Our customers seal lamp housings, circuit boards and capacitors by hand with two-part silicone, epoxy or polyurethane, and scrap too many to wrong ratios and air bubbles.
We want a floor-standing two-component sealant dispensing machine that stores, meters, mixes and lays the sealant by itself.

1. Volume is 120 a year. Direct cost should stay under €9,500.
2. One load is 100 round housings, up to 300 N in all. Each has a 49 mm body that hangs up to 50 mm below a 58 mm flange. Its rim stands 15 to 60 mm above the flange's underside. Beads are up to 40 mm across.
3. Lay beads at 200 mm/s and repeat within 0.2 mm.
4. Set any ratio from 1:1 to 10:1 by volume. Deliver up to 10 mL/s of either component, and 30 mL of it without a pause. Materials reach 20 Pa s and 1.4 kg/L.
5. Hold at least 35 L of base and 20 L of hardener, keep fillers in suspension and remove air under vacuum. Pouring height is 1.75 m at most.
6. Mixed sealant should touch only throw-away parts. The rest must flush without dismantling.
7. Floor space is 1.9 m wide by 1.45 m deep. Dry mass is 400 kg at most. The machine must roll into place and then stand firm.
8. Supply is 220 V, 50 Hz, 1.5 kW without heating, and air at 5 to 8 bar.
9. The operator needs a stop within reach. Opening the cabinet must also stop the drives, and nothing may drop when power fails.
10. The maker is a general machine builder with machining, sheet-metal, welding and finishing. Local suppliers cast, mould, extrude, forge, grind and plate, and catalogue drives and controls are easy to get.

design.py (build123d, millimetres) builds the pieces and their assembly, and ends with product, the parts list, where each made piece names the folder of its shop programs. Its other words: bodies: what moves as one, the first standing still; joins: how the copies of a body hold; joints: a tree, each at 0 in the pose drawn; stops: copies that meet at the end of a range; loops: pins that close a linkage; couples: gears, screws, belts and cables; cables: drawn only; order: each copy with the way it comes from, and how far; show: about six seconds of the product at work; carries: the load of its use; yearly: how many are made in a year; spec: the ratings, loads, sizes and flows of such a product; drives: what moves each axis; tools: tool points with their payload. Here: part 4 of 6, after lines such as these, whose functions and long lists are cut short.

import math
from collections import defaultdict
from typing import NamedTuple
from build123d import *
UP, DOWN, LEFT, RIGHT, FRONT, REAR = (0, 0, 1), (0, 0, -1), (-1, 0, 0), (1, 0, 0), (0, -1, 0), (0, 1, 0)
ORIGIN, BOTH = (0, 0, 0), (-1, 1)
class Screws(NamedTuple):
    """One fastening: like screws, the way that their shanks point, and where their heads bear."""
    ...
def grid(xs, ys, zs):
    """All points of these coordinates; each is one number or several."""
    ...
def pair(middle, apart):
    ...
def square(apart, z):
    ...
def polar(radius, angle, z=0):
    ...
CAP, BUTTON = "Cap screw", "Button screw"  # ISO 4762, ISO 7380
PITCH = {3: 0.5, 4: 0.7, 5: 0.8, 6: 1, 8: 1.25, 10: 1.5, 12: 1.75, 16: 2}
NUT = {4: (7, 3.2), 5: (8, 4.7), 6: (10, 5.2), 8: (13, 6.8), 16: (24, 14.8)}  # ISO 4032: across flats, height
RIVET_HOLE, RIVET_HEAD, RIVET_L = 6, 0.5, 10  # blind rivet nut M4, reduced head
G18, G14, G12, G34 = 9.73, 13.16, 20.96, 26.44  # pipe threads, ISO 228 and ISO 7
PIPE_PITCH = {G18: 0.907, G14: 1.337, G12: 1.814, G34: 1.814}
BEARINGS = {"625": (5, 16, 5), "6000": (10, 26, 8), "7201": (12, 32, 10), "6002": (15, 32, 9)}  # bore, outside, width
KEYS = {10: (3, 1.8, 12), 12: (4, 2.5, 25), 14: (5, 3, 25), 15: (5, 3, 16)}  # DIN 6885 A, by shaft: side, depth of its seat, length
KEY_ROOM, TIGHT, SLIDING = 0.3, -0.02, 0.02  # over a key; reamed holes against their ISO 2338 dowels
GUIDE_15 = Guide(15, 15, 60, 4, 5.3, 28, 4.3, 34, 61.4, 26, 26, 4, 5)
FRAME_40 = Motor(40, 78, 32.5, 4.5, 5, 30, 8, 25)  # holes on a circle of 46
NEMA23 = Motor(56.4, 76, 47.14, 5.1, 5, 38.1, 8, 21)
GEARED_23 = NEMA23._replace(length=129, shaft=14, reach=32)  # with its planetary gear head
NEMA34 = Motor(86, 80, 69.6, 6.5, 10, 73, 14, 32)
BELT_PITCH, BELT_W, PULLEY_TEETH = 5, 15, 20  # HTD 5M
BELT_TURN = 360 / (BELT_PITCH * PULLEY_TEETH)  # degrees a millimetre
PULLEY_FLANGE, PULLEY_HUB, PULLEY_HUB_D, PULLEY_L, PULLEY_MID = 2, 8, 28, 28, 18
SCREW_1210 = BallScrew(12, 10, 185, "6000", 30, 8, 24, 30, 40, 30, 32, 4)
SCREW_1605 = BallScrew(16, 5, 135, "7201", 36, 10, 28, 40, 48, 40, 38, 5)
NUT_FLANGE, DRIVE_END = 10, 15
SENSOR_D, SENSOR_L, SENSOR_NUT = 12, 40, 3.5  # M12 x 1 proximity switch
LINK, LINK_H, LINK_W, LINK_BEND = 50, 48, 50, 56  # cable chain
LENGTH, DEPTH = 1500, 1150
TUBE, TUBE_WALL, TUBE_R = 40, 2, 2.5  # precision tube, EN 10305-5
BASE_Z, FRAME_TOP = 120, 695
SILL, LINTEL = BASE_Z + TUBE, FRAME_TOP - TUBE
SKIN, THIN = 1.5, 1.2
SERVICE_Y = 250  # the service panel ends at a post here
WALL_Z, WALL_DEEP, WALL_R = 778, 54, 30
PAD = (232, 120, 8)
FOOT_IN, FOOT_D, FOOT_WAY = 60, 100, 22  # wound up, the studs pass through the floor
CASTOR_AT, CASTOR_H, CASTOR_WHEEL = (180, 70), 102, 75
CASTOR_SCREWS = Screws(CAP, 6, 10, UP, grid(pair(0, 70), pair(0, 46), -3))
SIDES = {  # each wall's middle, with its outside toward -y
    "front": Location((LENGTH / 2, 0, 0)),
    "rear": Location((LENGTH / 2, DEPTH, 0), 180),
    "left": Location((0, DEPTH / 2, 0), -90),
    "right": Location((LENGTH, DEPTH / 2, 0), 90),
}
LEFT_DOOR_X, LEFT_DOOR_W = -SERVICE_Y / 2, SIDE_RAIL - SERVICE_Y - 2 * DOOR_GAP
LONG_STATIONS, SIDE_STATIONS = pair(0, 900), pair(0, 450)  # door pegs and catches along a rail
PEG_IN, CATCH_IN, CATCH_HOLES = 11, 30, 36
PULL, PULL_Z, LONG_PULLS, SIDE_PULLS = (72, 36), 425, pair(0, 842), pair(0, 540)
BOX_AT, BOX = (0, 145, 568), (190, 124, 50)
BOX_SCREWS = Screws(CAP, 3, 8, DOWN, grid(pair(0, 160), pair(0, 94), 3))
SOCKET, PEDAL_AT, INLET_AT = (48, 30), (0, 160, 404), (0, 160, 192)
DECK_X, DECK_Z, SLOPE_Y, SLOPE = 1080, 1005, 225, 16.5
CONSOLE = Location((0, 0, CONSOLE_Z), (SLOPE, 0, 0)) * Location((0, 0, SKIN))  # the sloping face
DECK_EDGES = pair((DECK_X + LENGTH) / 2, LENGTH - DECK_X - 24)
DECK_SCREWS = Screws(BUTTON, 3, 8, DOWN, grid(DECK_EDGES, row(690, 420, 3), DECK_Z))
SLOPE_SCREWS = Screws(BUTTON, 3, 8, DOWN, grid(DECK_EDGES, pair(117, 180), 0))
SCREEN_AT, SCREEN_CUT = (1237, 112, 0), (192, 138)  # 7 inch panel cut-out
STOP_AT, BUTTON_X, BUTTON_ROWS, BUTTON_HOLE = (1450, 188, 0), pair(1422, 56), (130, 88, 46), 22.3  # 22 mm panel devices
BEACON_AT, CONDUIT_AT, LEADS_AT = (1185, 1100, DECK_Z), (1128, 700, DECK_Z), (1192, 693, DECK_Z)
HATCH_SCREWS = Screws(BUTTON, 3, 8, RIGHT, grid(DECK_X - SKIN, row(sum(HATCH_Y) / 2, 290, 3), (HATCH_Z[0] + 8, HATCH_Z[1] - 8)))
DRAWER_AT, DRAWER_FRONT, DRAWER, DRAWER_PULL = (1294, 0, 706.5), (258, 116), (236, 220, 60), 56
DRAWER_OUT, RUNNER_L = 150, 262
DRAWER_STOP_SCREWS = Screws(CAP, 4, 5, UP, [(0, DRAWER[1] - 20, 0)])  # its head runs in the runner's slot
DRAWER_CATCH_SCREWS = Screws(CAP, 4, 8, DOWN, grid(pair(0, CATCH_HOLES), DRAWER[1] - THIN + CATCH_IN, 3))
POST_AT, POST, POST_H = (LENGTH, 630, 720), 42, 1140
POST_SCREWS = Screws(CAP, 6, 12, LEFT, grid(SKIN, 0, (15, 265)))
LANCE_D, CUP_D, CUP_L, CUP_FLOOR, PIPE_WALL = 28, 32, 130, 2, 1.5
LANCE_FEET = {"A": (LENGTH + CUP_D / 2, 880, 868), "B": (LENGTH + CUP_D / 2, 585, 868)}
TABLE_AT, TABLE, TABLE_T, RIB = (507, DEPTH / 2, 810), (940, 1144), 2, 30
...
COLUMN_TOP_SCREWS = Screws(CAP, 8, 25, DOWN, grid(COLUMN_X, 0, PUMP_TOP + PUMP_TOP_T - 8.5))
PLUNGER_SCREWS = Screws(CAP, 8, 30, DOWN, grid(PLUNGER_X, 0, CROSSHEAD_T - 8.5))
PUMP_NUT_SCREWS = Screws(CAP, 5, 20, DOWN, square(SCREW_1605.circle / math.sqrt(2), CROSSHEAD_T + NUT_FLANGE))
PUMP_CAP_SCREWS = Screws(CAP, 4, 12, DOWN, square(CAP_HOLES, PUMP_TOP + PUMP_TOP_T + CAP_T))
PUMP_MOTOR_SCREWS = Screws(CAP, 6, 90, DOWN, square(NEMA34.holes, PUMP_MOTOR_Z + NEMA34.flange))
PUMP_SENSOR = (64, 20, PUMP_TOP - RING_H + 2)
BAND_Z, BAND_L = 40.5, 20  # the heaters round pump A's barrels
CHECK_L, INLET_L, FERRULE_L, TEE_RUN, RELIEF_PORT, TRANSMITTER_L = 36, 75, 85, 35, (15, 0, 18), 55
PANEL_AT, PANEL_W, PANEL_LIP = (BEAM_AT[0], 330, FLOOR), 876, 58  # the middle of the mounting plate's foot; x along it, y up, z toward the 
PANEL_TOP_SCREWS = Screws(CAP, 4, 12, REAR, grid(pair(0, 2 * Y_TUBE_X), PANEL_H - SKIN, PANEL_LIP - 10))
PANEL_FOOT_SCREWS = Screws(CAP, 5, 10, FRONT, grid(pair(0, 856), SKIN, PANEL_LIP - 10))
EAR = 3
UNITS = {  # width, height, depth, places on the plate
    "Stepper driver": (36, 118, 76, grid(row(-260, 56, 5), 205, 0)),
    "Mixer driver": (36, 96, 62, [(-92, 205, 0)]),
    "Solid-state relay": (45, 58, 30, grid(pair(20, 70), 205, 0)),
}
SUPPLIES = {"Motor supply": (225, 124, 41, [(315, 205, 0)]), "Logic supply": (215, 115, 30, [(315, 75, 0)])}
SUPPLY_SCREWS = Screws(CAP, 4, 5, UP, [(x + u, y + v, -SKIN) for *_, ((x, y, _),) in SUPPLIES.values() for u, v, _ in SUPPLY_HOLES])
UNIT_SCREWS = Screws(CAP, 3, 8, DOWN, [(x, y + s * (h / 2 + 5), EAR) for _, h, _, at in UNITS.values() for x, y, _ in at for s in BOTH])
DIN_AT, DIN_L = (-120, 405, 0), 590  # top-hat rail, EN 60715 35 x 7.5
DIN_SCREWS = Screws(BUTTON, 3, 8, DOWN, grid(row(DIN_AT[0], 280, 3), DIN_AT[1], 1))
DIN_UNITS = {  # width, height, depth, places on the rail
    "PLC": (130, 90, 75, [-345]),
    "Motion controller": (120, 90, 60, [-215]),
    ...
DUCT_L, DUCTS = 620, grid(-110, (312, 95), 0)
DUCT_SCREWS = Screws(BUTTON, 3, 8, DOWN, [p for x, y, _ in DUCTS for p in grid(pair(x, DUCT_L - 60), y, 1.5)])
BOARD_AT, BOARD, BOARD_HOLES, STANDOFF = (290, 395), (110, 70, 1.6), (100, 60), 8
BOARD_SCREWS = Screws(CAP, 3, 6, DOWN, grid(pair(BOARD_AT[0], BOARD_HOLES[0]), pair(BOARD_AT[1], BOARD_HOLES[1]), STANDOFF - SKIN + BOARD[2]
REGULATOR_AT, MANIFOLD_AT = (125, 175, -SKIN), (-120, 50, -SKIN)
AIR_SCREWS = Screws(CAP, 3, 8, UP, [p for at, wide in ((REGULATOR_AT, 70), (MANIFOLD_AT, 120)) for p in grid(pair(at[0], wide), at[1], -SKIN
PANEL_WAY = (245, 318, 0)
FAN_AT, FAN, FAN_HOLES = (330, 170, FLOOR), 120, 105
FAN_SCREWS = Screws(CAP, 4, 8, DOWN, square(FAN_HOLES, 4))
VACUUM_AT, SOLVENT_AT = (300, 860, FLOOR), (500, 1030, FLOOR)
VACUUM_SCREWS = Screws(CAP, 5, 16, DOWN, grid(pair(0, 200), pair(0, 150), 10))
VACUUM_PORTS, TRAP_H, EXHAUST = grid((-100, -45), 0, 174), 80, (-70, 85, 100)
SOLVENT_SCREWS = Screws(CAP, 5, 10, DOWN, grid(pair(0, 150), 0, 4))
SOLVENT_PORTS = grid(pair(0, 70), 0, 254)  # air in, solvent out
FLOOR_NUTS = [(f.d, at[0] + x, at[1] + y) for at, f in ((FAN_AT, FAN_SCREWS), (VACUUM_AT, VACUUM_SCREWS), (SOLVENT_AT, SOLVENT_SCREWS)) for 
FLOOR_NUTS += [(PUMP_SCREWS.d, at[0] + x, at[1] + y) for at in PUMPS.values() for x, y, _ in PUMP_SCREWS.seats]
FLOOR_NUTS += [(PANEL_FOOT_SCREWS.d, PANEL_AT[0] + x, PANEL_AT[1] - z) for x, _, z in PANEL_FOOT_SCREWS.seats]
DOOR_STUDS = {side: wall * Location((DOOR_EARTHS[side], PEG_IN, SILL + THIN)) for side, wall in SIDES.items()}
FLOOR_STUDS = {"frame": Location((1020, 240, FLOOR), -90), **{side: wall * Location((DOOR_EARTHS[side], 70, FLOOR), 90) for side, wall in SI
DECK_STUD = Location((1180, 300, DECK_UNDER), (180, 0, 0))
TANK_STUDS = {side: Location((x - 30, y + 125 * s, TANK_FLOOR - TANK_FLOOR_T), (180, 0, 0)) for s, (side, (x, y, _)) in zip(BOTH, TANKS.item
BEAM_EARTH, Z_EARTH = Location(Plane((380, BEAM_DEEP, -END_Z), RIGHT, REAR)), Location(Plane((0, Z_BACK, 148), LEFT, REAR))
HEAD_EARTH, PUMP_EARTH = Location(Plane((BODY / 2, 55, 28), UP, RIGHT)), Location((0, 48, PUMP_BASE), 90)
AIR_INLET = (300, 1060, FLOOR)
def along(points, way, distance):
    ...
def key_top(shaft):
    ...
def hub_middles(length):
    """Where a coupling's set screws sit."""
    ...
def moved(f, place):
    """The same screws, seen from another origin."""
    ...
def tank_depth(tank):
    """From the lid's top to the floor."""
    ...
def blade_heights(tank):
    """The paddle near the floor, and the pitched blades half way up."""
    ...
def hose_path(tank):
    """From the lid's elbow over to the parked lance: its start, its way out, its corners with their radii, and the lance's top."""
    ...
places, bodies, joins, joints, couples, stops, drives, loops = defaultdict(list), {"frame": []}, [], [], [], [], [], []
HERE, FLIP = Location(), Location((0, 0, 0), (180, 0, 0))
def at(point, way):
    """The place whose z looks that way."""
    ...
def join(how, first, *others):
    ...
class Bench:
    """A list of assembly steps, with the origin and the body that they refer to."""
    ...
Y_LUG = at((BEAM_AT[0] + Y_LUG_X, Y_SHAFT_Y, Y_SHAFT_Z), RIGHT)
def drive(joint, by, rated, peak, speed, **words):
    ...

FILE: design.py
def build_frame(shop):
    """MIG-welded in a jig, then powder coated as one; gives its sills and lintels."""
    stand = Location((0, 0, 0), (90, 0, 0))
    corners = grid((TUBE / 2, LENGTH - TUBE / 2), (TUBE / 2, DEPTH - TUBE / 2), (BASE_Z + FRAME_TOP) / 2)
    posts = shop.put("Corner post", [Location(p) * stand for p in corners])
    ends = {"front": posts[::2], "rear": posts[1::2], "left": posts[:2], "right": posts[2:]}

    def rails(z, turned):
        ring = {side: shop.to(wall).put("Long rail" if side in ("front", "rear") else "Side rail", Location((0, TUBE / 2, z + TUBE / 2), 90) * turned, FRONT) for side, wall in SIDES.items()}
        for side in SIDES:
            join("weld", ring[side], *ends[side])
        return ring

    sills = rails(BASE_Z, HERE)
    for tube in shop.put("Cross tube", grid((BEAM_AT[0], BEAM_AT[0] + Y_TUBE_X), DEPTH / 2, BASE_Z + TUBE / 2), DOWN):
        join("weld", tube, sills["front"], sills["rear"])
    for x, y, _ in grid((0, LENGTH), (0, DEPTH), 0):
        pad = shop.put("Foot pad", Location((x, y, BASE_Z - PAD[2] / 2), (180 * bool(y), 180 * bool(x), 0)), DOWN)
        join("weld", pad, sills["rear" if y else "front"], sills["right" if x else "left"])
    sheet = shop.aside()
    floor = sheet.put("Floor", (0, 0, SILL))
    for size in (4, 5):
        join("press", floor, *sheet.put(f"Clinch nut M{size}", [at((x, y, SILL), DOWN) for d, x, y in FLOOR_NUTS if d == size], DOWN, 10))
    for spot in FLOOR_STUDS.values():
        sheet.earth_stud(spot, floor)
    shop.fit("floor", sheet, UP, 600)
    join("weld", floor, *sills.values())
    lintels = rails(LINTEL, FLIP)
    service_post = shop.put("Service post", Location((TUBE / 2, SERVICE_Y + TUBE / 2, (SILL + LINTEL) / 2)) * stand, LEFT)
    join("weld", service_post, sills["left"], lintels["left"])
    join("weld", shop.sheet("Service panel", (moved(BOX_SCREWS, at(BOX_AT, LEFT)), 3 + SKIN), way=LEFT), service_post, posts[0])
    level = LINTEL + TUBE / 2
    bed_tubes = [shop.put(f"{side} bed tube", (x, DEPTH / 2, level)) for side, x in zip(("Left", "Right"), pair(BEAM_AT[0], 2 * Y_TUBE_X))]
    deck_tube = shop.put("Cross tube", (DECK_X + TUBE / 2, DEPTH / 2, level))
    for tube in (*bed_tubes, deck_tube):
        join("weld", tube, lintels["front"], lintels["rear"])
    for cradle in shop.put("Tank cradle", [(x, y, TANK_FLOOR) for x, y, _ in TANKS.values()], UP, 150):
        join("weld", cradle, deck_tube, lintels["right"])
    for s, tube in zip(BOTH, bed_tubes):
        join("weld", shop.put("Rail bed", (BEAM_AT[0] + s * Y_RAIL_X, BED_Y, FRAME_TOP)), tube)
        join("weld", shop.put("Bearing lug", at((BEAM_AT[0] + s * (Y_TUBE_X - TUBE / 2 - LUG_T / 2) - LUG_T / 2, Y_SHAFT_Y, Y_SHAFT_Z), RIGHT)), tube)
    join("weld", shop.put("Y motor lug", Y_LUG, REAR), lintels["front"])
    inset = 2 + TABLE_POST[1] / 2
    for side, y, turned in (("front", inset, 180), ("rear", DEPTH - inset, 0)):
        join("weld", lintels[side], *shop.put("Table post", [Location((TABLE_AT[0] + x, y, FRAME_TOP), turned) for x in RIB_X[::2]]))
    foot = shop.put("Runner foot", DRAWER_AT)
    join("weld", foot, lintels["front"], shop.to(DRAWER_AT).sheet("Drawer runner", (DRAWER_CATCH_SCREWS, 3 + SKIN)))
    lips = [[(f._replace(seats=[p for p in f.seats if abs(p[0] - x) < 1]), 2 * SKIN) for f in (DECK_SCREWS, moved(SLOPE_SCREWS, CONSOLE))] for x in DECK_EDGES]
    stiffeners = shop.put("Wall stiffener", grid(LENGTH, [y for _, y, _ in (POST_AT, *LANCE_FEET.values())], 0))
    walls = [shop.sheet("Console inner wall", *lips[0], (HATCH_SCREWS, 2 * SKIN)), shop.sheet("Console outer wall", *lips[1], way=RIGHT)]
    for stiffener in stiffeners:
        join("weld", stiffener, lintels["right"], walls[1])
    join("weld", walls[0], deck_tube)
    join("weld", walls[1], lintels["right"])
    middle = (WALL_DEEP + DEPTH - SKIN) / 2
    join("weld", shop.put("Ledge", (0, middle, FRAME_TOP)), lintels["left"])
    join("weld", shop.put("Ledge", Location((DECK_X, middle, FRAME_TOP), 180)), walls[0])
    caps = [shop.put("Front cap"), shop.put("Rear cap")]
    join("weld", shop.put("Front fascia", way=FRONT), lintels["front"], caps[0], *walls)
    join("weld", shop.put("Rear fascia", (0, DEPTH, 0), REAR), lintels["rear"], caps[1], *walls)
    for foot in LANCE_FEET.values():
        join("weld", shop.put("Lance cup", foot, RIGHT), walls[1], shop.put("Cup floor", foot, DOWN))
    for (x, _, z), tube in zip(PANEL_TOP_SCREWS.seats, bed_tubes):
        shop.rivet_nuts(tube, [(PANEL_AT[0] + x, PANEL_AT[1] - z, LINTEL)], DOWN)
    return sills, lintels


def stand_frame(shop):
    for sx, sy, _ in grid(BOTH, BOTH, 0):
        corner = Vector(LENGTH * (sx > 0), DEPTH * (sy > 0), BASE_Z - PAD[2])
        castor = shop.to(Location(corner - Vector(sx * CASTOR_AT[0], sy * CASTOR_AT[1], 0), 90 + 90 * sy))
        castor.unit(["Castor fork", "Castor wheel"], way=DOWN)  # it swivels and rolls once the feet are wound up; drawn fixed
        castor.screw(CASTOR_SCREWS)
        foot = shop.aside((corner.X - sx * FOOT_IN, corner.Y - sy * FOOT_IN, 0))
        foot.put("Levelling foot")
        foot.put("Nut M16", (0, 0, corner.Z - 3 - NUT[16][1]))
        foot.put("Washer M16", (0, 0, corner.Z - 3))
        shop.fit(f"foot {len(places['Nut M16'])}", foot, DOWN)


def fit_electrics(shop):
    panel = shop.aside(at(PANEL_AT, FRONT))
    plate = panel.sheet("Mounting plate", (UNIT_SCREWS, EAR + SKIN), (AIR_SCREWS, EAR + SKIN), (DIN_SCREWS, 1 + SKIN), (DUCT_SCREWS, 1.5 + SKIN))
    join("press", plate, *panel.put("Standoff", [(x, y, -SKIN) for x, y, _ in BOARD_SCREWS.seats], DOWN, 12))
    join("snap", panel.put("Conduit grommet", PANEL_WAY), plate)
    rail = panel.put("DIN rail", DIN_AT)
    panel.put("Wiring duct", DUCTS)
    panel.screw(DIN_SCREWS, DUCT_SCREWS)
    for name, (*_, spots) in (UNITS | SUPPLIES).items():
        panel.put(name, spots)
    panel.put("Output board", (*BOARD_AT, STANDOFF - SKIN))
    panel.put("Air regulator", REGULATOR_AT, DOWN)
    panel.put("Valve manifold", MANIFOLD_AT, DOWN)
    panel.screw(UNIT_SCREWS, SUPPLY_SCREWS, BOARD_SCREWS, AIR_SCREWS)
    for name, (*_, xs) in DIN_UNITS.items():
        join("snap", rail, *panel.put(name, grid(xs, DIN_AT[1], 0)))
    shop.fit("electrical panel", panel, FRONT, 450)
    shop.to(panel.origin).screw(PANEL_TOP_SCREWS, PANEL_FOOT_SCREWS)
    for name, spot, screws in (("Fan", FAN_AT, FAN_SCREWS), ("Vacuum pump", VACUUM_AT, VACUUM_SCREWS), ("Solvent tank", SOLVENT_AT, SOLVENT_SCREWS)):
        shop.to(spot).put(name)
        shop.to(spot).screw(screws)
    shop.to(VACUUM_AT).put("Vacuum trap", VACUUM_PORTS)
    shop.to(SOLVENT_AT).put("Tube fitting", SOLVENT_PORTS[0])
    outlet = shop.to(SOLVENT_AT).to(Location(SOLVENT_PORTS[1], 180)).sealed(G14)
    outlet.put("Outlet check valve")
    outlet.put("Hose tee", (0, 0, CHECK_L))
    outlet.put("Flush check valve", (0, 0, CHECK_L + TEE_RUN))  # purge air joins the solvent here
    for spot in FLOOR_STUDS.values():
        shop.earth_lead(spot)
    join("snap", shop.put("Floor grommet", AIR_INLET), "Floor-1")
    box = shop.to(at(BOX_AT, LEFT))
    base, _ = box.unit(["Breaker box", "Breaker and socket"])
    box.screw(BOX_SCREWS)
    box.put("Breaker box lid")  # it is hinged to its box; drawn shut
    for name, spot in (("Pedal", PEDAL_AT), ("Mains", INLET_AT)):
        socket = shop.to(at(spot, LEFT)).put(f"{name} socket")
        join("snap", socket, "Service panel-1")
        join("press", shop.to(at(spot, LEFT)).put(f"{name} plug"), socket)  # its contacts hold it, and a hand pulls it out


def pump_port(x, s):
    """On a barrel's flat, with z outward and y up."""
    _, z, flat, _ = PUMP_PORTS[s]
    return Location(Plane((x, s * flat, BARREL_Z + z), x_dir=(-s, 0, 0), z_dir=(0, s, 0)))


def fit_pump(shop, side):
    name, turning = f"pump {side}", f"pump {side} screw"
    pump = shop.aside(PUMPS[side])
    pump.put("Pump base")
    pump.earth_screw(PUMP_EARTH)
    for x in PLUNGER_X:
        barrel = pump.to((x, 0, BARREL_Z))
        cylinder = barrel.put("Pump barrel")
        barrel.screw(BARREL_SCREWS)
        if side == "A":
            join("glue", barrel.put("Pump heater", (0, 0, BAND_Z), travel=BARREL_H), cylinder)
        barrel.put("Plunger seal", (0, 0, BARREL_H - SPIGOT - PUMP_SEAL[2]))
        gland = barrel.put("Pump gland")
        barrel.screw(GLAND_SCREWS)
        pump.to(pump_port(x, -1)).sealed(G12).put("Inlet check valve")
        outlet = pump.to(pump_port(x, 1)).sealed(G14)
        outlet.put("Outlet check valve")
        outlet.put("Hose tee", (0, 0, CHECK_L))
        end = outlet.to((0, 0, CHECK_L + TEE_RUN))
        end.put("Hose elbow" if x > 0 else "Relief valve")
        if x < 0:
            end.put("Pressure transmitter", at(RELIEF_PORT, RIGHT), RIGHT, 15)
    columns = pump.put("Pump column", grid(COLUMN_X, 0, 0))
    pump.screw(COLUMN_FOOT_SCREWS)
    moving = pump.to((0, 0, CROSSHEAD_Z), name)
    moving.put("Plunger", grid(PLUNGER_X, 0, 0), travel=PLUNGER_L)
    head = moving.aside()
    crosshead = head.put("Crosshead")
    join("press", crosshead, *head.put("Column bush", grid(COLUMN_X, 0, 0)))
    nut, screw = head.copy("Pump ball nut", Location((0, 0, CROSSHEAD_T), 90)), pump.copy("Pump ball screw", (0, 0, PUMP_TOP + SEAT_LIP), turning)
    head.step([nut, screw], UP, 100)
    head.screw(PUMP_NUT_SCREWS)
    pump.fit(f"crosshead {side}", head, UP, 150)
    moving.screw(PLUNGER_SCREWS)  # tightened last, so that each plunger stays where its gland has centred it
    for column, x in zip(columns, COLUMN_X):
        ring = pump.put("Stop ring", (x, 0, PUMP_TOP - RING_H))
        join("press", ring, column)
    top = pump.put("Pump top plate", travel=80)
    pump.screw(COLUMN_TOP_SCREWS)
    pump.put("Proximity switch", PUMP_SENSOR)
    pump.put("Switch nut", (*PUMP_SENSOR[:2], PUMP_TOP - SENSOR_NUT), path=[(0, 0, -RING_H), (0, 60, 0)])
    pump.ball_screw_head(SCREW_1605, (0, 0, PUMP_TOP + SEAT_LIP), screw, top, PUMP_CAP_SCREWS, turning)
    coupling = pump.to((0, 0, PUMP_TOP + SEAT_LIP + SCREW_1605.journal), turning)
    coupling.key(SCREW_1605.end, DRIVE_END / 2)
    coupling.put("Pump coupling")
    pump.put("Motor spacer", square(NEMA34.holes, PUMP_TOP + PUMP_TOP_T))
    pump.put("Pump motor plate")
    motor = pump.unit(["Pump motor", ("Pump motor shaft", turning)], Location((0, 0, PUMP_MOTOR_Z), (0, 180, 0)))
    pump.screw(PUMP_MOTOR_SCREWS)
    coupling.tighten("Pump")
    shop.fit(name, pump, path=[(0, 0, 5), (0, 350, 0)])
    shop.to(pump.origin).screw(PUMP_SCREWS, deep=260)
    pump.joint(name, "slide", "frame", (0, 0, CROSSHEAD_Z), UP, pair(0, PUMP_STROKE))
    pump.joint(turning, "hinge", "frame", (0, 0, PUMP_TOP + SEAT_LIP), UP)
    couples.append({"follows": turning, "drive": name, "ratio": -360 / SCREW_1605.lead, "between": [screw, nut], "unit": True})
    stops.extend([{"joint": name, "at": -PUMP_STROKE / 2, "between": [crosshead, gland]}, {"joint": name, "at": PUMP_STROKE / 2, "between": [crosshead, ring]}])
    drive(name, motor, 2500, 5000, 20)  # half of 4.5 N m on a lead of 5, at 90 %; the relief valve opens at 1900 N


def fit_cross_shaft(shop):
    """With its reduction; gives the two pulleys of the long belts, and the motor."""
    cross = shop.aside(at((BEAM_AT[0], Y_SHAFT_Y, Y_SHAFT_Z), RIGHT) * Location((0, 0, 0), 180), "y pulley")
    bearings, pulleys = [], {}

    def station(z, s):
        return cross.to(Location((0, 0, z), (0, 90 - 90 * s, 0)))

    def add_pulley(piece, key_z, s):
        hub = station(key_z - s * PULLEY_L / 2, s)
        cross.key(Y_SHAFT_D, key_z)
        pulley = hub.put(piece, way=(0, 0, s * math.copysign(1, key_z)), travel=Y_SHAFT_L / 2 - abs(key_z) + PULLEY_L)
        hub.set_screw(4, Y_SHAFT_D, PULLEY_HUB / 2)
        return pulley

    def add_bearing(z, s):
        bearings.append(station(z, s))
        bearings[-1].unit([("Flange bearing", "frame"), "Flange bearing insert"], travel=Y_SHAFT_L / 2 - abs(z) + 5)
        bearings[-1].set_screw(4, Y_SHAFT_D, 15.5, keyed=False)

    cross.put("Y shaft")
    wheel = add_pulley("Shaft pulley", Y_KEYS_X[1], -1)
    add_bearing(Y_LUG_X, -1)
    for s in BOTH:
        pulleys[s] = add_pulley(f"Pulley {Y_SHAFT_D}", Y_KEYS_X[1 + s], s)
        add_bearing(s * (Y_TUBE_X - TUBE / 2), s)
    shop.fit("cross shaft", cross, UP, 100)
    for bearing in bearings:
        shop.to(bearing.origin).screw(FLANGE_UNIT_SCREWS)
    lug = shop.to(Y_LUG)
    drive_end = lug.aside()
    axis = drive_end.to((0, -Y_DROP, LUG_T))
    motor = axis.unit(["Y motor", ("Y motor shaft", "y motor")])
    hub = axis.to((0, 0, NEMA34.reach - PULLEY_L), "y motor")
    pinion = hub.put("Motor pulley")
    hub.set_screw(4, NEMA34.shaft, PULLEY_HUB / 2)
    drive_end.put("Y motor plate")
    drive_end.screw(Y_MOTOR_SCREWS, deep=NEMA34.length)
    lug.fit("y motor", drive_end, path=[(0, -60, 0), (-200, 0, 0)])
    lug.screw(Y_PLATE_SCREWS, deep=NEMA34.length)
    belt = lug.put("Y motor belt", Location((0, -Y_DROP, Y_REDUCTION_X - Y_LUG_X), 90), in_place="wound")
    axis.joint("y motor", "hinge", "frame", ORIGIN, UP)
    couples.append({"follows": "y motor", "drive": "y pulley", "between": [pinion, wheel], "belt": belt})
    return pulleys, motor


def fit_y_drive(shop):
    for s in BOTH:
        bed = shop.to((BEAM_AT[0] + s * Y_RAIL_X, BED_Y, FRAME_TOP))
        bed.put("Y rail", Location((0, 0, BED[2]), 90))
        bed.screw(Y_RAIL_SCREWS)
        for x, y, z in sorted((p for p in Y_RUNNERS if p[0] * s > 0), key=lambda p: -p[1]):
            shop.to(BEAM_AT, "y").put("Y runner", Location((x, y, z), 90), path=[(0, BED_Y - Y_RAIL_L / 2 - BEAM_AT[1] - y - 42, 0), (0, 0, 100)])
        sleeves = bed.end_stops(Y_STOP_SCREWS)
    pulleys, motor = fit_cross_shaft(shop)
    for s, pulley in pulleys.items():
        idle, inner = f"y idler {'left' if s < 0 else 'right'}", BEAM_AT[0] + s * (Y_TUBE_X - TUBE / 2 - LUG_T)
        centre = (inner, Y_SHAFT_Y + Y_CENTRES, Y_SHAFT_Z)
        shop.put("Idler plate", at((inner + s * LUG_T / 2, *centre[1:]), RIGHT))
        bolts = Screws(CAP, 6, 20, (s, 0, 0), grid(inner, [centre[1] + y for y in IDLER_BOLTS], LINTEL + TUBE / 2))
        shop.screw(bolts)
        shop.put("Nut M6", [at(p, bolts.way) for p in along(bolts.seats, bolts.way, LUG_T + TUBE_WALL)], path=[((TUBE + 4) * s, 0, 0), (0, 0, -100)])
        axle = shop.to(at(centre, (-s, 0, 0)))
        _, idler = axle.unit(["Idler sleeve", ("Idler", idle)], (0, 0, 1))
        axle.screw(Screws(CAP, 8, 30, DOWN, [(0, 0, PULLEY_L - PULLEY_HUB + 2)]))
        for y, toward in ((Y_SHAFT_Y, REAR), (centre[1], FRONT)):
            nip = shop.to(Location(Plane((inner, y, Y_SHAFT_Z), x_dir=toward, z_dir=(-s, 0, 0))))
            nip.put("Nip guard", travel=40)
            nip.screw(NIP_SCREWS)
        belt = shop.put("Y belt", at((BEAM_AT[0] + s * Y_BELT_X, Y_SHAFT_Y, Y_SHAFT_Z), RIGHT), in_place="wound")
        clamp = shop.to(body="y").put("Belt clamp", Location((BEAM_AT[0] + s * Y_BELT_X, BEAM_AT[1] + FOOT_MID, Y_SHAFT_Z), -90 * s), (-s, 0, 0))
        shop.joint(idle, "hinge", "frame", centre, RIGHT)
        couples.append({"follows": idle, "drive": "y pulley", "between": [idler, pulley], "belt": belt})
        couples.append({"follows": "y pulley", "drive": "y", "ratio": -BELT_TURN, "between": [pulley, clamp], "belt": belt})
    shop.put("Proximity switch", at((TABLE_AT[0] + RIB_X[0], BEAM_AT[1] + FOOT_Y[1] + OVERRUN + 2, Y_SENSOR_Z), REAR), FRONT)
    shop.put("Switch nut", at((TABLE_AT[0] + RIB_X[0], DEPTH - 2 - TABLE_POST[1], Y_SENSOR_Z), FRONT), FRONT)
    shop.joint("y", "slide", "frame", (BEAM_AT[0], BEAM_AT[1] + FOOT_MID, BEAM_AT[2] + FOOT_Z), REAR, Y_RANGE)
    shop.joint("y pulley", "hinge", "frame", (BEAM_AT[0], Y_SHAFT_Y, Y_SHAFT_Z), RIGHT)
    stops.extend({"joint": "y", "at": end, "between": ["Cross plate-1", sleeve]} for end, sleeve in zip(Y_RANGE, sleeves))
    drive("y", motor, 200, 400, 250)  # at half current the motor holds 2.25 N m: through 3 : 1 at 95 %, at the pulleys' radius; the load's inertia is 9 times the rotor's

def fit_bridge(shop):
    bridge = shop.aside(BEAM_AT, "y")
    carriage = bridge.to((X_HOME, 0, 0), "x")
    beam = bridge.put("Beam")
    bridge.earth_screw(BEAM_EARTH)
    bridge.put("X rail", [at((X_RAIL_X, 0, z), FRONT) for z in pair(0, 2 * RAIL_Z)], FRONT)
    bridge.screw(X_RAIL_SCREWS)
    bridge.put("Proximity switch", [at(p, REAR) for p in X_SENSORS], FRONT)
    bridge.put("Switch nut", [at((x, 0, z), FRONT) for x, _, z in X_SENSORS], FRONT)
    for p in sorted(X_RUNNERS, reverse=True):
        carriage.put("X runner", at(p, FRONT), LEFT, 200)
    bridge.sheet("X chain tray", (X_FIXED_SCREWS, 4 + SKIN), way=REAR)
    hook = bridge.sheet("Y chain hook", (Y_MOVING_SCREWS, 4 + HOOK_T), way=REAR)
    join("press", bridge.put("Lead bush", at((X_SENSORS[1][0], BEAM_DEEP + HOOK_T, X_SENSORS[1][2]), REAR), REAR), hook)
    bridge.screw(X_TRAY_SCREWS, Y_HOOK_SCREWS)
    bridge.put("Chain end", chain_end("Y", bridge, True))
    bridge.screw(Y_MOVING_SCREWS)
    drive_end = bridge.aside(at((X_MOTOR_X, WEB, 0), FRONT) * Location(ORIGIN, -90))
    motor = drive_end.unit(["X motor", ("X motor shaft", "x pulley")])
    hub = drive_end.to((0, 0, WEB - X_BELT_Y - PULLEY_MID), "x pulley")
    pulley = hub.put(f"Pulley {GEARED_23.shaft}")
    hub.set_screw(4, GEARED_23.shaft, PULLEY_HUB / 2)
    bridge.fit("x motor", drive_end, REAR)
    bridge.screw(X_MOTOR_SCREWS)
    axle = bridge.to(at((X_IDLER_X, 0, 0), FRONT))
    _, idler = axle.unit(["Idler sleeve", ("Idler", "x idler")], (0, 0, 1))
    axle.screw(Screws(CAP, 8, 45, DOWN, [(0, 0, PULLEY_L - PULLEY_HUB + 2)]))
    axle.put("Washer M8", (0, 0, -WEB - 1.6), DOWN)
    axle.put("Nut M8", (0, 0, -WEB - 1.6 - NUT[8][1]), DOWN)
    clamp = carriage.put("Belt clamp", (0, X_BELT_Y, 0), FRONT)
    belt = bridge.put("X belt", at((X_IDLER_X, X_BELT_Y, 0), FRONT), in_place="wound")
    saddle = carriage.put("Saddle", way=FRONT)
    carriage.screw(X_RUNNER_SCREWS, X_CLAMP_SCREWS)
    sleeves = bridge.end_stops(X_STOP_SCREWS)
    tie = bridge.aside()
    cross_plate = tie.put("Cross plate")
    for s in BOTH:
        bridge.dowels(END_DOWEL, BEAM_DOWELS[s], (-s, 0, 0), beam)
        tie.dowels(END_DOWEL, FOOT_DOWELS[s], (-s, 0, 0), cross_plate)
    bridge.put("Left upright", way=LEFT)
    bridge.screw(BEAM_SCREWS[-1])
    bridge.fit("cross plate", tie, RIGHT, 20)
    bridge.screw(FOOT_SCREWS[-1])
    bridge.put("Right upright", way=RIGHT)
    bridge.screw(BEAM_SCREWS[1], FOOT_SCREWS[1])
    for cover in (bridge, bridge.to(Location((0, 0, 0), (0, 180, 0)))):
        cover.put("Beam cover")
        cover.screw(COVER_SCREWS)
    bridge.screw(COVER_MID_SCREWS)
    bridge.put("Beam strip", way=FRONT)
    bridge.put("Work lamp", (0, WEB / 2, -BEAM_H / 2 - SKIN), DOWN)
    bridge.screw(STRIP_SCREWS, LAMP_SCREWS)
    shop.fit("bridge", bridge, UP, 400)
    shop.to(BEAM_AT, "y").screw(Y_RUNNER_SCREWS, Y_CLAMP_SCREWS, deep=120)
    carriage.joint("x", "slide", "y", (0, -GUIDE_15.top, 0), RIGHT, X_RANGE)
    bridge.joint("x pulley", "hinge", "y", (X_MOTOR_X, X_BELT_Y, 0), FRONT)
    bridge.joint("x idler", "hinge", "y", (X_IDLER_X, X_BELT_Y, 0), FRONT)
    couples.append({"follows": "x pulley", "drive": "x", "ratio": -BELT_TURN, "between": [pulley, clamp], "belt": belt})
    couples.append({"follows": "x idler", "drive": "x pulley", "between": [idler, pulley], "belt": belt})
    stops.extend({"joint": "x", "at": end, "between": [saddle, sleeve]} for end, sleeve in zip(X_RANGE, sleeves))
    drive("x", motor, 110, 220, 250)  # at half current the motor holds 0.95 N m: through 4 : 1 at 93 %, at the pulley's radius; the load's inertia is 5 times the rotor's


def fit_table(shop):
    table = shop.aside(TABLE_AT)
    join("weld", table.put("Table"), *table.put("Table rib", grid(RIB_X, 0, -TABLE_T - RIB / 2), DOWN))
    join("snap", table.put("Edge trim", way=RIGHT), "Table-1")
    table.sheet("Y chain tray", (Y_FIXED_SCREWS, 4 + SKIN), way=RIGHT)
    table.screw(Y_TRAY_SCREWS)
    table.put("Nut M4", [at(p, LEFT) for p in along(Y_TRAY_SCREWS.seats, LEFT, SKIN + TABLE_T)], LEFT, 20)
    table.put("Cross rail", grid(0, CROSS_Y, 0))
    table.screw(CROSS_SCREWS)
    table.put("Nut M5", along(CROSS_SCREWS.seats, DOWN, CROSS_SCREWS.seats[0][2] + TABLE_T + TUBE_WALL + NUT[5][1]), DOWN)
    shop.fit("table", table, path=[(0, 0, 15), (0, -1250, 0)])
    shop.to(TABLE_AT).screw(TABLE_SCREWS, deep=60)


def fit_fixture(shop):
    table, slots = shop.to(TABLE_AT), [CROSS_Y[0] - PROFILE / 2, CROSS_Y[1] + PROFILE / 2]
    for x in BEARER_X[::-1]:
        table.put("Slot nut", grid(x - PROFILE / 2 - 18, slots, PROFILE), LEFT, CROSS_L / 2 + x)
    for x in BEARER_X:
        side = x - PROFILE / 2
        table.put("Bearer", (x, BEARER_Y, PROFILE))
        for y, way in zip(slots, (FRONT, REAR)):
            table.put("Slot nut", at((side, y, 1.5 * PROFILE), LEFT), way, BEARER_L / 2 + 10 - abs(y - BEARER_Y))
        table.put("Corner bracket", grid(side, slots, PROFILE))
        table.screw(Screws(BUTTON, 5, 8, RIGHT, grid(side - 3, slots, 1.5 * PROFILE)), Screws(BUTTON, 5, 8, DOWN, grid(side - 18, slots, PROFILE + 3)))
        table.put("Slot nut", at((side, PLATE_STOP_Y, 2.5 * PROFILE), LEFT), FRONT, BEARER_L / 2 + 10 + PLATE_STOP_Y - BEARER_Y)
        stop = table.to((x, PLATE_STOP_Y, 3 * PROFILE))
        stop.put("Plate stop")
        stop.screw(PLATE_STOP_SCREWS)
    for s in BOTH:
        table.put("Slot nut", Location((BEARER_X[1 + s], PLATE_Y, 3 * PROFILE), 90), REAR, BEARER_L / 2 + 30)
        plate = table.aside(Location((s * (PLATE[0] + PLATE_GAP) / 2, PLATE_Y, 3 * PROFILE), 90 + 90 * s))
        join("press", plate.put("Fixture plate"), *plate.put("Plate pin", grid(PLATE_FIX, PLATE_PINS, -5), DOWN))
        table.fit(f"fixture plate {s}", plate, UP, 20)
        shop.to(plate.origin).screw(PLATE_SCREWS)


def fit_z_unit(shop):
    unit = shop.aside(CARRIAGE_AT, "x")
    unit.dowels(SMALL_DOWEL, Z_DATUMS, REAR, unit.put("Z base"), SMALL_DOWEL[1] - DATUM)
    unit.earth_screw(Z_EARTH)
    unit.put("Z rail", [Location(Plane((x, Z_FACE, Z_RAIL_Z), x_dir=UP, z_dir=FRONT)) for x in pair(0, 2 * Z_RAIL_X)], FRONT)
    unit.screw(Z_RAIL_SCREWS)
    unit.to(body="z").put("Z runner", [Location(Plane((x, Z_FACE, SLIDE_Z), x_dir=UP, z_dir=FRONT)) for x in pair(0, 2 * Z_RAIL_X)], DOWN, 200)
    unit.put("Proximity switch", at(Z_SENSOR, REAR), REAR)
    unit.put("Switch nut", at((Z_SENSOR[0], Z_FACE, Z_SENSOR[2]), FRONT), FRONT)
    moving = unit.aside(body="z")
    slide = moving.put("Z slide")
    nut, screw = moving.copy("Z ball nut", (0, Z_SCREW_Y, SLIDE_Z + SLIDE[2] / 2)), moving.copy("Z ball screw", (0, Z_SCREW_Y, Z_SHOULDER), "z screw")
    moving.step([nut, screw], UP, 120)
    moving.screw(Z_NUT_SCREWS)
    unit.fit("z slide", moving, FRONT)
    unit.to(body="z").screw(Z_RUNNER_SCREWS)
    sleeves = unit.end_stops(Z_STOP_SCREWS)
    housing = unit.put("Z bearing block", travel=80)
    unit.screw(Z_BLOCK_SCREWS)
    unit.ball_screw_head(SCREW_1210, (0, Z_SCREW_Y, Z_SHOULDER), screw, housing, Z_CAP_SCREWS, "z screw")
    coupling = unit.to((0, Z_SCREW_Y, Z_MOTOR_Z - NEMA23.reach - 12), "z screw")
    coupling.put("Z coupling")
    unit.put("Z motor plate")
    motor = unit.unit(["Z motor", ("Z motor shaft", "z screw")], Location((0, Z_SCREW_Y, Z_MOTOR_Z)) * FLIP)
    unit.screw(Z_PLATE_SCREWS, Z_MOTOR_SCREWS)
    coupling.tighten("Z")
    unit.sheet("Chain mast", (X_MOVING_SCREWS, 4 + MAST_T), (HOLDER_SCREWS, 4 + MAST_T), way=REAR)
    unit.put("Conduit holder", way=RIGHT)
    unit.screw(MAST_SCREWS, HOLDER_SCREWS)
    carriage = shop.to(CARRIAGE_AT, "x")
    carriage.dowels(SPACER_DOWEL, SPACER_DOWELS, REAR, "Saddle-1", 8)
    carriage.put("Saddle spacer", grid(0, 0, pair(0, 2 * SPACER_Z)), FRONT)
    shop.fit("z unit", unit, FRONT, 200)
    carriage.screw(Z_BASE_SCREWS)
    carriage.put("Z cover", way=FRONT, travel=90)
    carriage.screw(*Z_COVER_SCREWS.values())
    unit.joint("z", "slide", "x", (0, SLIDE_BACK, SLIDE_Z), UP, Z_RANGE)
    unit.joint("z screw", "hinge", "x", (0, Z_SCREW_Y, Z_SHOULDER), UP)
    couples.append({"follows": "z screw", "drive": "z", "ratio": -360 / SCREW_1210.lead, "between": [screw, nut], "unit": True})
    stops.extend({"joint": "z", "at": end, "between": [slide, sleeve]} for end, sleeve in zip(Z_RANGE, sleeves))
    drive("z", motor, 500, 1000, 100, brake=True)  # half of 1.9 N m on a lead of 10, at 90 %


def fit_head(shop):
    mount = shop.to(HEAD_AT, "z")
    mount.put("Head plate", way=FRONT)
    mount.screw(HEAD_SCREWS)
    mount.put("Valve mount", way=FRONT)
    mount.put("Hose clamp", way=FRONT)
    mount.screw(MOUNT_SCREWS, CLIP_SCREWS)
    mount.earth_screw(HEAD_EARTH)
    head = mount.aside()
    body = head.put("Valve body")
    bearing, bush, seal = ((0, 0, BODY_H - floor) for _, floor in SPINDLE_SEATS.values())
    join("press", body, head.put("Spindle seal", seal), head.put("Spindle bush", bush))
    head.dowels(SMALL_DOWEL, NOSE_DOWELS, UP, body)
    spindle = head.to(body="mixer").put("Mixer spindle", way=DOWN, travel=130)
    head.bearing("625", bearing, spindle, body, "mixer")
    head.put("Lantern")
    coupling = head.to((0, 0, MIXER_Z - FRAME_40.reach - 10), "mixer")
    coupling.put("Mixer coupling")
    motor = head.unit(["Mixer motor", ("Mixer motor shaft", "mixer")], Location((0, 0, MIXER_Z)) * FLIP)
    head.screw(MIXER_SCREWS)
    coupling.tighten("Mixer")
    nose = head.aside()
    join("press", nose.put("Valve nose"), nose.put("Spindle seal", (0, 0, TIP_END), DOWN))
    nose.put("Nose O-ring", grid(pair(0, 2 * PORT_X), 0, -NOSE_RING_SEAT[1] / 2))
    head.fit("nose", nose, DOWN)
    head.screw(NOSE_SCREWS)
    for s, side in zip(BOTH, "AB"):
        valve, name = head.to(VALVES[s]), f"valve {side}"
        valve.put("Back-up ring")
        valve.put("Valve seal", Location((0, 0, BACKUP_T + VALVE_SEAL[2])) * FLIP)
        valve.put("Valve O-ring", (0, 0, FACE_GROOVE[1] / 2))
        valve.put("Valve block")
        valve.screw(VALVE_SCREWS)
        valve.put("Valve seal", (0, 0, VALVE_L - VALVE_SEAL[2]))
        valve.put("Valve gland")
        actuator = valve.aside()
        cylinder = actuator.unit(["Air cylinder", ("Air piston", name)])
        actuator.to(body=name).put("Valve rod", way=DOWN)
        valve.fit(name, actuator, UP, 70)
        valve.screw(CYLINDER_SCREWS)
        head.put("Hose elbow", at((VALVES[s] * Location((0, -VALVE / 2, VALVE_L / 2))).position, FRONT), FRONT)
        head.put("Head check valve", at(FLUSH_PORTS[s], FRONT), FRONT)  # it keeps A and B out of the flushing tube, and its orifice shares the flush between the sides
        valve.joint(name, "slide", "z", (0, 0, VALVE_L), DOWN, (0, VALVE_STROKE))
        drive(name, cylinder, 130, 210, 50)  # a bore of 20 less its rod, at 5 and 8 bar
    mount.fit("head", head, FRONT, 100)
    mount.screw(BODY_SCREWS)
    mount.put("Flush tee", FLUSH_TEE_AT, FRONT)
    nozzle = mount.aside()
    nozzle.put("Mixer sleeve")
    nozzle.unit(["Mixing tube", ("Mixing element", "mixer")], travel=230)
    mount.fit("mixing tube", nozzle, path=[(0, 0, -34), (0, -60, 0)])
    head.joint("mixer", "hinge", "z", (0, 0, BODY_H), UP)
    drive("mixer", motor, 0.3, 0.45, 18000)  # the peak is what its driver's 8 A give


CHAINS = {"X": (Location(BEAM_AT) * at(X_CHAIN_AT, FRONT), X_CHAIN, 0), "Y": (at(Y_CHAIN_AT, RIGHT), Y_CHAIN, 180)}


def chain_pivots(axis):
    points = [Vector(0, 0)]
    for heading in CHAINS[axis][1]:
        points.append(points[-1] + Vector(polar(LINK, heading)))
    return points


def bend(headings, k):
    return abs(headings[k] - headings[max(k - 1, 0)])


def chain_end(axis, bench, moving):
    """Where an end link lies on that bench, with its floor down."""
    plane, headings, last = CHAINS[axis]
    point, heading = (chain_pivots(axis)[-1], last) if moving else (polar(-LINK, headings[0]), headings[0])
    return bench.origin.inverse() * plane * Location(point, heading) * (FLIP if heading else HERE)


def fit_chains(shop):
    for bench, axis, moving, screws in ((shop.to(BEAM_AT, "y"), "X", False, X_FIXED_SCREWS), (shop.to(CARRIAGE_AT, "x"), "X", True, X_MOVING_SCREWS), (shop.to(TABLE_AT), "Y", False, Y_FIXED_SCREWS)):
        bench.put("Chain end", chain_end(axis, bench, moving))
        bench.screw(screws)
    for axis, carrier, carried in (("X", "y", "x"), ("Y", "frame", "y")):
        plane, headings, last = CHAINS[axis]
        chain, pivots, before, sense = shop.to(plane), chain_pivots(axis), carrier, 1 if last else -1
        for k, (pivot, heading) in enumerate(zip(pivots, headings)):
            link, bent = f"{axis.lower()} link {k + 1}", bend(headings, k)
            chain.to(body=link).unit(["Chain link", "Chain pins"], Location(pivot, heading), in_place="opened")
            chain.joint(link, "hinge", before, pivot, (0, 0, sense), (-bent - 2 * bool(k), LINK_BEND - bent), limp=True)
            before = link
        chain.to(body=carried).put("Chain pins", pivots[-1], in_place="opened")
        loops.append({"between": [before, carried], "at": chain.point(pivots[-1]), "axis": chain.way(UP)})


def fit_deck(shop):
    shop.to(DRAWER_AT).put("Drawer catch", Location((0, DRAWER[1] - THIN, 0), (0, 180, 0)))
    shop.to(DRAWER_AT).screw(DRAWER_CATCH_SCREWS)
    top = shop.aside()
    deck, face = top.put("Deck"), top.to(CONSOLE)
    join("snap", deck, face.unit(["Touch screen", "Screen glass"], SCREEN_AT)[0], top.put("Conduit grommet", CONDUIT_AT), top.put("Lead grommet", LEADS_AT))
    top.earth_stud(DECK_STUD, deck, welded=True)
    top.earth_lead(DECK_STUD, washer=False)
    caps = ["Amber", "Green", "Black"], ["Green", "Black", "Amber"]
    devices = [(face, STOP_AT, ["Stop button", "Stop mushroom"]), (top, BEACON_AT, ["Beacon", "Beacon lens", "Beacon cap"])]
    devices += [(face, (x, y, 0), ["Push button", f"{colour} button cap"]) for x, column in zip(BUTTON_X, caps) for y, colour in zip(BUTTON_ROWS, column)]
    for bench, spot, parts in devices:
        bench.to(spot).unit(parts)
        bench.to(spot).put("Panel nut", (0, 0, -SKIN - 5), DOWN)
    shop.fit("deck", top, UP, 100)
    shop.screw(DECK_SCREWS, moved(SLOPE_SCREWS, CONSOLE))
    shop.to(POST_AT).put("Hose post", way=RIGHT)
    shop.to(POST_AT).screw(POST_SCREWS)


def fit_tank(shop, side):
    here, name, depth = shop.to(TANKS[side]), f"stirrer {side}", tank_depth(side)
    tank = here.aside()
    floor = tank.put("Tank floor", (0, 0, -depth))
    shell = tank.put(f"Tank shell {side}")
    join("weld", shell, floor, tank.put("Tank flange"))
    under = tank.to((0, 0, -depth - TANK_FLOOR_T))
    join("weld", floor, under.put("Pipe socket", way=DOWN), *under.put("Tank foot", [(x, y, 0) for x, y, _ in TANK_SCREWS.seats], DOWN))
    hinges = [tank.to(Location(polar(CLAMP_R, angle, PIVOT_Z), angle)) for angle in CLAMP_ANGLES]
    clevises = [hinge.put("Clevis", way=RIGHT) for hinge in hinges]
    join("weld", shell, *clevises)
    for hinge, clevis in zip(hinges, clevises):
        hinge.put("Swing bolt", way=RIGHT)  # it swings out once its nut is slack; drawn fixed
        join("press", hinge.put("Clevis pin", at((0, -10, 0), REAR), FRONT, 25), clevis)
    tank.earth_stud(TANK_STUDS[side], floor, welded=True)
    join("glue", under.put("Tank heater", (0, 0, -3), DOWN), floor)
    here.fit(f"tank {side}", tank, UP, 480)
    here.to((0, 0, -depth)).screw(TANK_SCREWS)
    shop.earth_lead(TANK_STUDS[side], washer=False)
    if side == "A":
        join("press", shop.put("Tank trim", (*TANKS[side][:2], DECK_Z), in_place="wound"), "Deck-1")
    outlet = here.to(Location((0, 0, -depth - TANK_FLOOR_T - NECK_L)) * FLIP)
    outlet.put("Return tee", Location(ORIGIN, 180))
    outlet.unit(["Ball valve", "Valve lever"], Location((0, 0, RETURN_L), 180))  # each lever turns a quarter by hand; drawn fixed
    outlet.put("Strainer", Location((0, 0, RETURN_L + BALL_VALVE_L), -90) * FLIP)  # its branch points away from the lever
    outlet.put("Hose fork", Location((0, 0, RETURN_L + BALL_VALVE_L + STRAINER_L), FORK_TURN[side]))

    top = here.aside()
    lid, housing = top.put(f"Lid {side}"), top.put("Stirrer housing", way=DOWN)
    join("weld", lid, housing, *top.put("Stand post", square(GEAR_HOLES, 0)))
    join("press", top.put("Stirrer seal", at((0, 0, JOURNAL_Z - 1), DOWN), UP, 120), housing)  # its lip faces the air outside
    turning, width = top.to(body=name), BEARINGS["6002"][2]
    keyed = turning.to(Location(ORIGIN, 90))
    shaft = keyed.put(f"Stirrer shaft {side}", way=DOWN, travel=150)
    for z in (JOURNAL_Z, JOURNAL_Z + width + SLEEVE_L):
        top.bearing("6002", (0, 0, z), shaft, housing, name)
        turning.put("Bearing spacer", (0, 0, z + width), travel=130)
    keyed.key(BEARINGS["6002"][0], STIRRER_KEY_Z)
    coupling = keyed.to((0, 0, COUPLING_Z))
    coupling.put("Stirrer coupling")
    coupling.tighten("Stirrer", [0])
    for z, pitch in zip(blade_heights(side)[::-1], (40, 90)):
        rotor = turning.aside((0, 0, z))
        hub = rotor.put("Blade hub")
        for angle in (0, 180):
            join("weld", hub, rotor.to(Location((0, 0, 0), angle)).put("Blade", Location((HUB / 2, 0, 0), (pitch, 0, 0)), RIGHT))
        turning.fit(f"blades {side} {pitch}", rotor, DOWN, depth + z + 20)
        join("press", turning.put("Cross pin", at((0, -HUB / 2, z), REAR), FRONT), shaft)
    top.put("Coupling guard", travel=70)
    top.put("Stand plate")
    motor = [top.copy("Stirrer motor", (0, 0, STAND_H + STAND_T)), keyed.copy("Stirrer motor shaft", (0, 0, STAND_H + STAND_T))]
    top.step(motor, UP, 60)
    top.screw(GEAR_SCREWS, deep=GEAR_MOTOR_H - GEAR_H)
    coupling.tighten("Stirrer", [1])
    port = {key: top.to(Location(polar(radius, angle), turned)) for key, (radius, angle, turned) in LID_PORTS[side].items()}
    port["probe"].put(f"Level probe {side}", way=DOWN)
    port["gauge"].put("Vacuum gauge")
    port["vacuum"].unit(["Vacuum valve", "Vacuum lever"])
    port["vacuum"].put("Tube fitting", (0, 0, SMALL_VALVE_L))
    port["suction"].unit(["Ball valve", "Valve lever"], travel=15)
    lever = Location((0, 0, BALL_VALVE_L), (0, 180, 0)) if side == "A" else HERE  # on the tall tank it swings up behind the S-union
    port["funnel"].step([port["funnel"].copy("Ball valve", HERE), port["funnel"].copy("Valve lever", lever)], UP, 15)  # it also airs the tank for dispensing
    elbow = top.put("Suction elbow", Location(polar(*LID_PORTS[side]["suction"][:2], BALL_VALVE_L), ELBOW_TURN[side]), travel=15)
    stem = top.to(Location(polar(*LID_PORTS[side]["funnel"][:2], BALL_VALVE_L), OFFSET_ANGLE))
    stem.put(f"Funnel nipple {side}", travel=15)
    funnel = stem.aside((OFFSET * (side == "A"), 0, FUNNEL_Z[side] - BALL_VALVE_L))
    join("weld", funnel.put("Funnel"), funnel.put("Pipe socket", (0, 0, -FUNNEL_T), DOWN))
    top.fit(f"funnel {side}", funnel, UP, 200)
    top.put("Lid seal", (0, 0, LID_GROOVE[1] / 2 - LID_T), DOWN, depth)
    here.fit(f"lid {side}", top, UP, depth + 20)
    for angle, way in zip(CLAMP_ANGLES, (0, 180, 180, -40)):
        here.put("Eye nut", Location(polar(CLAMP_R, angle), angle), path=[(0, 0, 14), polar(70, way)])
    here.joint(name, "hinge", "frame", (0, 0, JOURNAL_Z), UP)
    drive(name, motor, 20, 30, 280)  # 120 W at 1400 rpm through 30 : 1


def fit_lance(shop, side, elbow):
    lance = shop.put(f"Lance {side}", LANCE_FEET[side], UP, CUP_L + 10)
    join("rests", lance, f"Cup floor-{'AB'.index(side) + 1}")
    start, out, _, top = hose_path(side)
    clips = [shop.put("Hose clip", Location(Plane(start + out * 16, x_dir=UP, z_dir=out)), tuple(out))]
    clips += [shop.put("Hose clip", Location(top - Vector(0, 0, z), -45), UP, 100) for z in (60, 12)]
    hose = shop.put(f"Suction hose {side}", in_place="threaded")
    join("press", hose, lance, elbow)
    join("clamp", hose, *clips)


def hang_panels(shop, sills, lintels):
    for side, wall in SIDES.items():
        bench, long = shop.to(wall), side in ("front", "rear")
        stations = LONG_STATIONS if long else SIDE_STATIONS
        holes, pegs = [p for x in stations for p in grid(pair(x, CATCH_HOLES), CATCH_IN, LINTEL)], grid(stations, PEG_IN, SILL)
        bench.rivet_nuts(lintels[side], holes, DOWN)
        bench.rivet_nuts(sills[side], pegs, UP)
        catches = [bench.put(catch, (x, 0, LINTEL - RIVET_HEAD), FRONT) for catch, x in zip(("Switching catch", "Magnetic catch"), stations)]
        bench.screw(Screws(CAP, 4, 16, UP, along(holes, DOWN, RIVET_HEAD + 3)), Screws(CAP, 4, 12, DOWN, along(pegs, UP, RIVET_HEAD)))  # the heads in the sill are the door's pegs
        panel = bench.aside((LEFT_DOOR_X * (side == "left"), 0, SILL))
        door = panel.put(f"{side.capitalize()} door")
        panel.earth_stud(DOOR_STUDS[side], door)
        panel.earth_lead(DOOR_STUDS[side])
        join("snap", door, *panel.put("Door pull", [at((x, 0, PULL_Z), FRONT) for x in (LONG_PULLS if long else SIDE_PULLS)], FRONT))
        bench.fit(f"{side} door", panel, path=[(0, 0, 10), (0, -200, 0)], turn={"at": bench.point((0, 2 * THIN, SILL + 2 * THIN)), "axis": bench.way(RIGHT), "angle": 20})
        join("magnet", door, *catches)
    drawer = shop.aside(DRAWER_AT, "drawer")
    front = drawer.put("Drawer front")
    tray = drawer.sheet("Drawer tray", (DRAWER_STOP_SCREWS, SKIN), way=REAR)
    join("weld", front, tray)
    join("snap", front, drawer.put("Door pull", at((0, 0, DRAWER_PULL), FRONT), FRONT))
    shop.fit("drawer", drawer, FRONT, DRAWER[1] + 10)
    shop.to(DRAWER_AT, "drawer").screw(DRAWER_STOP_SCREWS)
    drawer.joint("drawer", "slide", "frame", (0, DRAWER[1] / 2, 0), FRONT, (0, DRAWER_OUT))
    stops.extend([{"joint": "drawer", "at": 0, "between": [tray, "Drawer catch-1"]}, {"joint": "drawer", "at": DRAWER_OUT, "between": [bodies["drawer"][-1], "Drawer runner-1"]}])


shop = Bench()
sills, lintels = build_frame(shop)
stand_frame(shop)
shop.put("Hatch", way=LEFT)
shop.screw(HATCH_SCREWS)
fit_pump(shop, "B")
fit_pump(shop, "A")
fit_electrics(shop)
fit_y_drive(shop)
fit_bridge(shop)
fit_table(shop)
fit_fixture(shop)
fit_z_unit(shop)
fit_head(shop)
fit_chains(shop)
fit_deck(shop)
for side in TANKS:
    fit_tank(shop, side)
for k, side in enumerate(TANKS):
    fit_lance(shop, side, f"Suction elbow-{k + 1}")
hang_panels(shop, sills, lintels)


# ---------------------------------------------------------------- Parts list
S235, DC01, INOX, ALU, EXTRUDED = "mild steel S235", "steel DC01", "stainless steel 304", "aluminium 6061-T6", "aluminium 6063-T6"
BLUE, MID_BLUE, WHITE, BLACK = "#173a68 paint", "#2f6296 paint", "#d5d9da paint", "black plastic"
SILVER, ANODISED_BLUE, BRUSHED, POLISHED = "aluminium", "#1f479e anodised aluminium", "stainless steel", "polished stainless steel"
Y_GUIDE, X_GUIDE, Z_GUIDE = "profile rail and carriage 20, 920 long, 17.8 kN", "profile rail and carriage 15, 900 long, 11.4 kN", "profile rail and carriage miniature 15, 160 long, 6.37 kN"
LARGE_MOTOR = "stepper motor NEMA 34, 86 x 80, keyed shaft, 4.5 N m, 48 V 5 A"
X_MOTOR, Z_MOTOR = "stepper motor NEMA 23, 56 x 76, 1.9 N m, 48 V 2.8 A, with 4 : 1 planetary gear head, keyed shaft 14, radial load 450 N", "stepper motor NEMA 23, 56 x 76, 1.9 N m, 48 V 2.8 A, with power-off brake 1 N m"
MIXER_MOTOR, STIRRER_MOTOR = "brushless motor 40 x 78, 24 V 100 W, 3000 rpm", "induction gear motor 104, 230 V 120 W, 30 : 1, with capacitor and thermal cut-out"

Z_SCREW, PUMP_SCREW = "ball screw and nut 12 x 10, thread 185 long", "ball screw and nut 16 x 5, thread 135 long, 13.5 kN"
IDLER, FLANGE_UNIT = "idler pulley HTD 5M, 20 teeth, on two ball bearings", "flange bearing unit KFL001"
END_STOP = "polyurethane-covered steel stop, 8.4 x 20 x 38"
THRUST_BEARING = "sealed angular-contact ball bearing 7201 B, 12 x 32 x 10, one of a matched pair, axial load 6 kN"
CHAIN, CASTOR = "cable chain 40 x 40, pitch 50", "swivel castor 75, nylon wheel"
SCREEN, E_STOP, PUSH_BUTTON, BEACON = "touch screen 7 inch, 24 V 7 W", "emergency stop 22 mm, two opening contacts", "push button 22 mm, 24 V", "signal beacon with buzzer, 24 V 2 W"
BREAKER_BOX = "splash-proof box with two-pole breaker 16 A, 30 mA residual-current trip and service socket"
BALL_VALVE, SMALL_VALVE = "ball valve G3/4, male and female", "ball valve G1/4, male and female"
CYLINDER, MIXER = "compact air cylinder 20 x 10, through rod with stroke nuts", "disposable dynamic mixing tube 13 x 12 elements"


def thread(d, start, way, length, pitch=None, male=False):
    return {"male": male, "d": d, "pitch": pitch or {**PITCH, **PIPE_PITCH}[d], "from": list(start), "to": list(along([start], way, length)[0])}


def runner_threads(g):
    return [thread(g.thread, p, DOWN, g.deep) for p in grid(pair(0, g.along), pair(0, g.across), g.top)]


def ball_screw_threads(b):
    d, _, width = BEARINGS[b.bearing]
    return [thread(b.d, ORIGIN, DOWN, b.thread, b.lead, True), thread(d, (0, 0, b.journal), DOWN, b.journal - 2 * width + 1, 1, True)]


def ball_nut_threads(b):
    return [thread(b.d, (0, 0, NUT_FLANGE), DOWN, NUT_FLANGE + b.nut_l, b.lead)]


def hub_thread(d, shaft, outside, z):
    """A set screw's, from a hub's outside to its bore or keyway."""
    return thread(d, (0, -outside / 2, z), REAR, outside / 2 - (key_top(shaft) + KEY_ROOM if shaft in KEYS else shaft / 2))


def coupling_threads(lower, upper, outside, length, grub):
    return [hub_thread(grub, d, outside, z) for d, z in zip((lower, upper), hub_middles(length))]


def pulley(shaft, teeth=PULLEY_TEETH):
    return bought(f"timing pulley HTD 5M, {teeth} teeth, 15 mm belt, bore {shaft} with keyway", "aluminium", SILVER, threads=[hub_thread(4, shaft, PULLEY_HUB_D, PULLEY_HUB / 2)])


def valve_threads(d, length):
    return [thread(d, ORIGIN, DOWN, 11, male=True), thread(d, (0, 0, length), DOWN, 14)]


def nipple_threads(tank):
    return [thread(G34, ORIGIN, DOWN, 13, male=True), thread(G34, (OFFSET * (tank == "A"), 0, FUNNEL_Z[tank] - FUNNEL_T - NECK_L - BALL_VALVE_L), UP, 13, male=True)]


def made(folder, material, finish, **words):
    return {"folder": folder, "material": material, "finish": finish, **words}


def bought(name, material, finish, grams=None, threads=None, **words):
    return {"bought": name, "material": material, "finish": finish, **({"grams": grams} if grams else {}), **({"threads": threads} if threads else {}), **words}


def copies(name, piece):
    return [place * piece for place in places[name]]


CHECK_THREADS = [thread(G14, ORIGIN, DOWN, 10, male=True), thread(G14, (0, 0, CHECK_L), DOWN, 11)]
PIECES = {
    "Corner post": made("corner_post", S235, BLUE),
    "Long rail": made("long_rail", S235, BLUE),
    "Side rail": made("side_rail", S235, BLUE),
    "Cross tube": made("cross_tube", S235, BLUE),
    "Service post": made("service_post", S235, BLUE),
    "Left bed tube": made("left_bed_tube", S235, BLUE),
    "Right bed tube": made("right_bed_tube", S235, BLUE),
    "Foot pad": made("foot_pad", S235, BLUE),
    "Floor": made("floor", DC01, BLUE),
    "Service panel": made("service_panel", DC01, BLUE),
    "Tank cradle": made("tank_cradle", S235, BLUE),
    "Rail bed": made("rail_bed", S235, BLUE),
    "Bearing lug": made("bearing_lug", S235, BLUE),
    "Y motor lug": made("y_motor_lug", S235, BLUE),
    "Table post": made("table_post", S235, BLUE),
    "Runner foot": made("runner_foot", S235, BLUE),
    "Drawer runner": made("drawer_runner", DC01, BLUE),
    "Console inner wall": made("console_inner_wall", DC01, BLUE),
    "Console outer wall": made("console_outer_wall", DC01, BLUE),
    "Wall stiffener": made("wall_stiffener", S235, BLUE),
    "Ledge": made("ledge", DC01, BLUE),
    "Front cap": made("front_cap", DC01, BLUE),
    "Rear cap": made("rear_cap", DC01, BLUE),
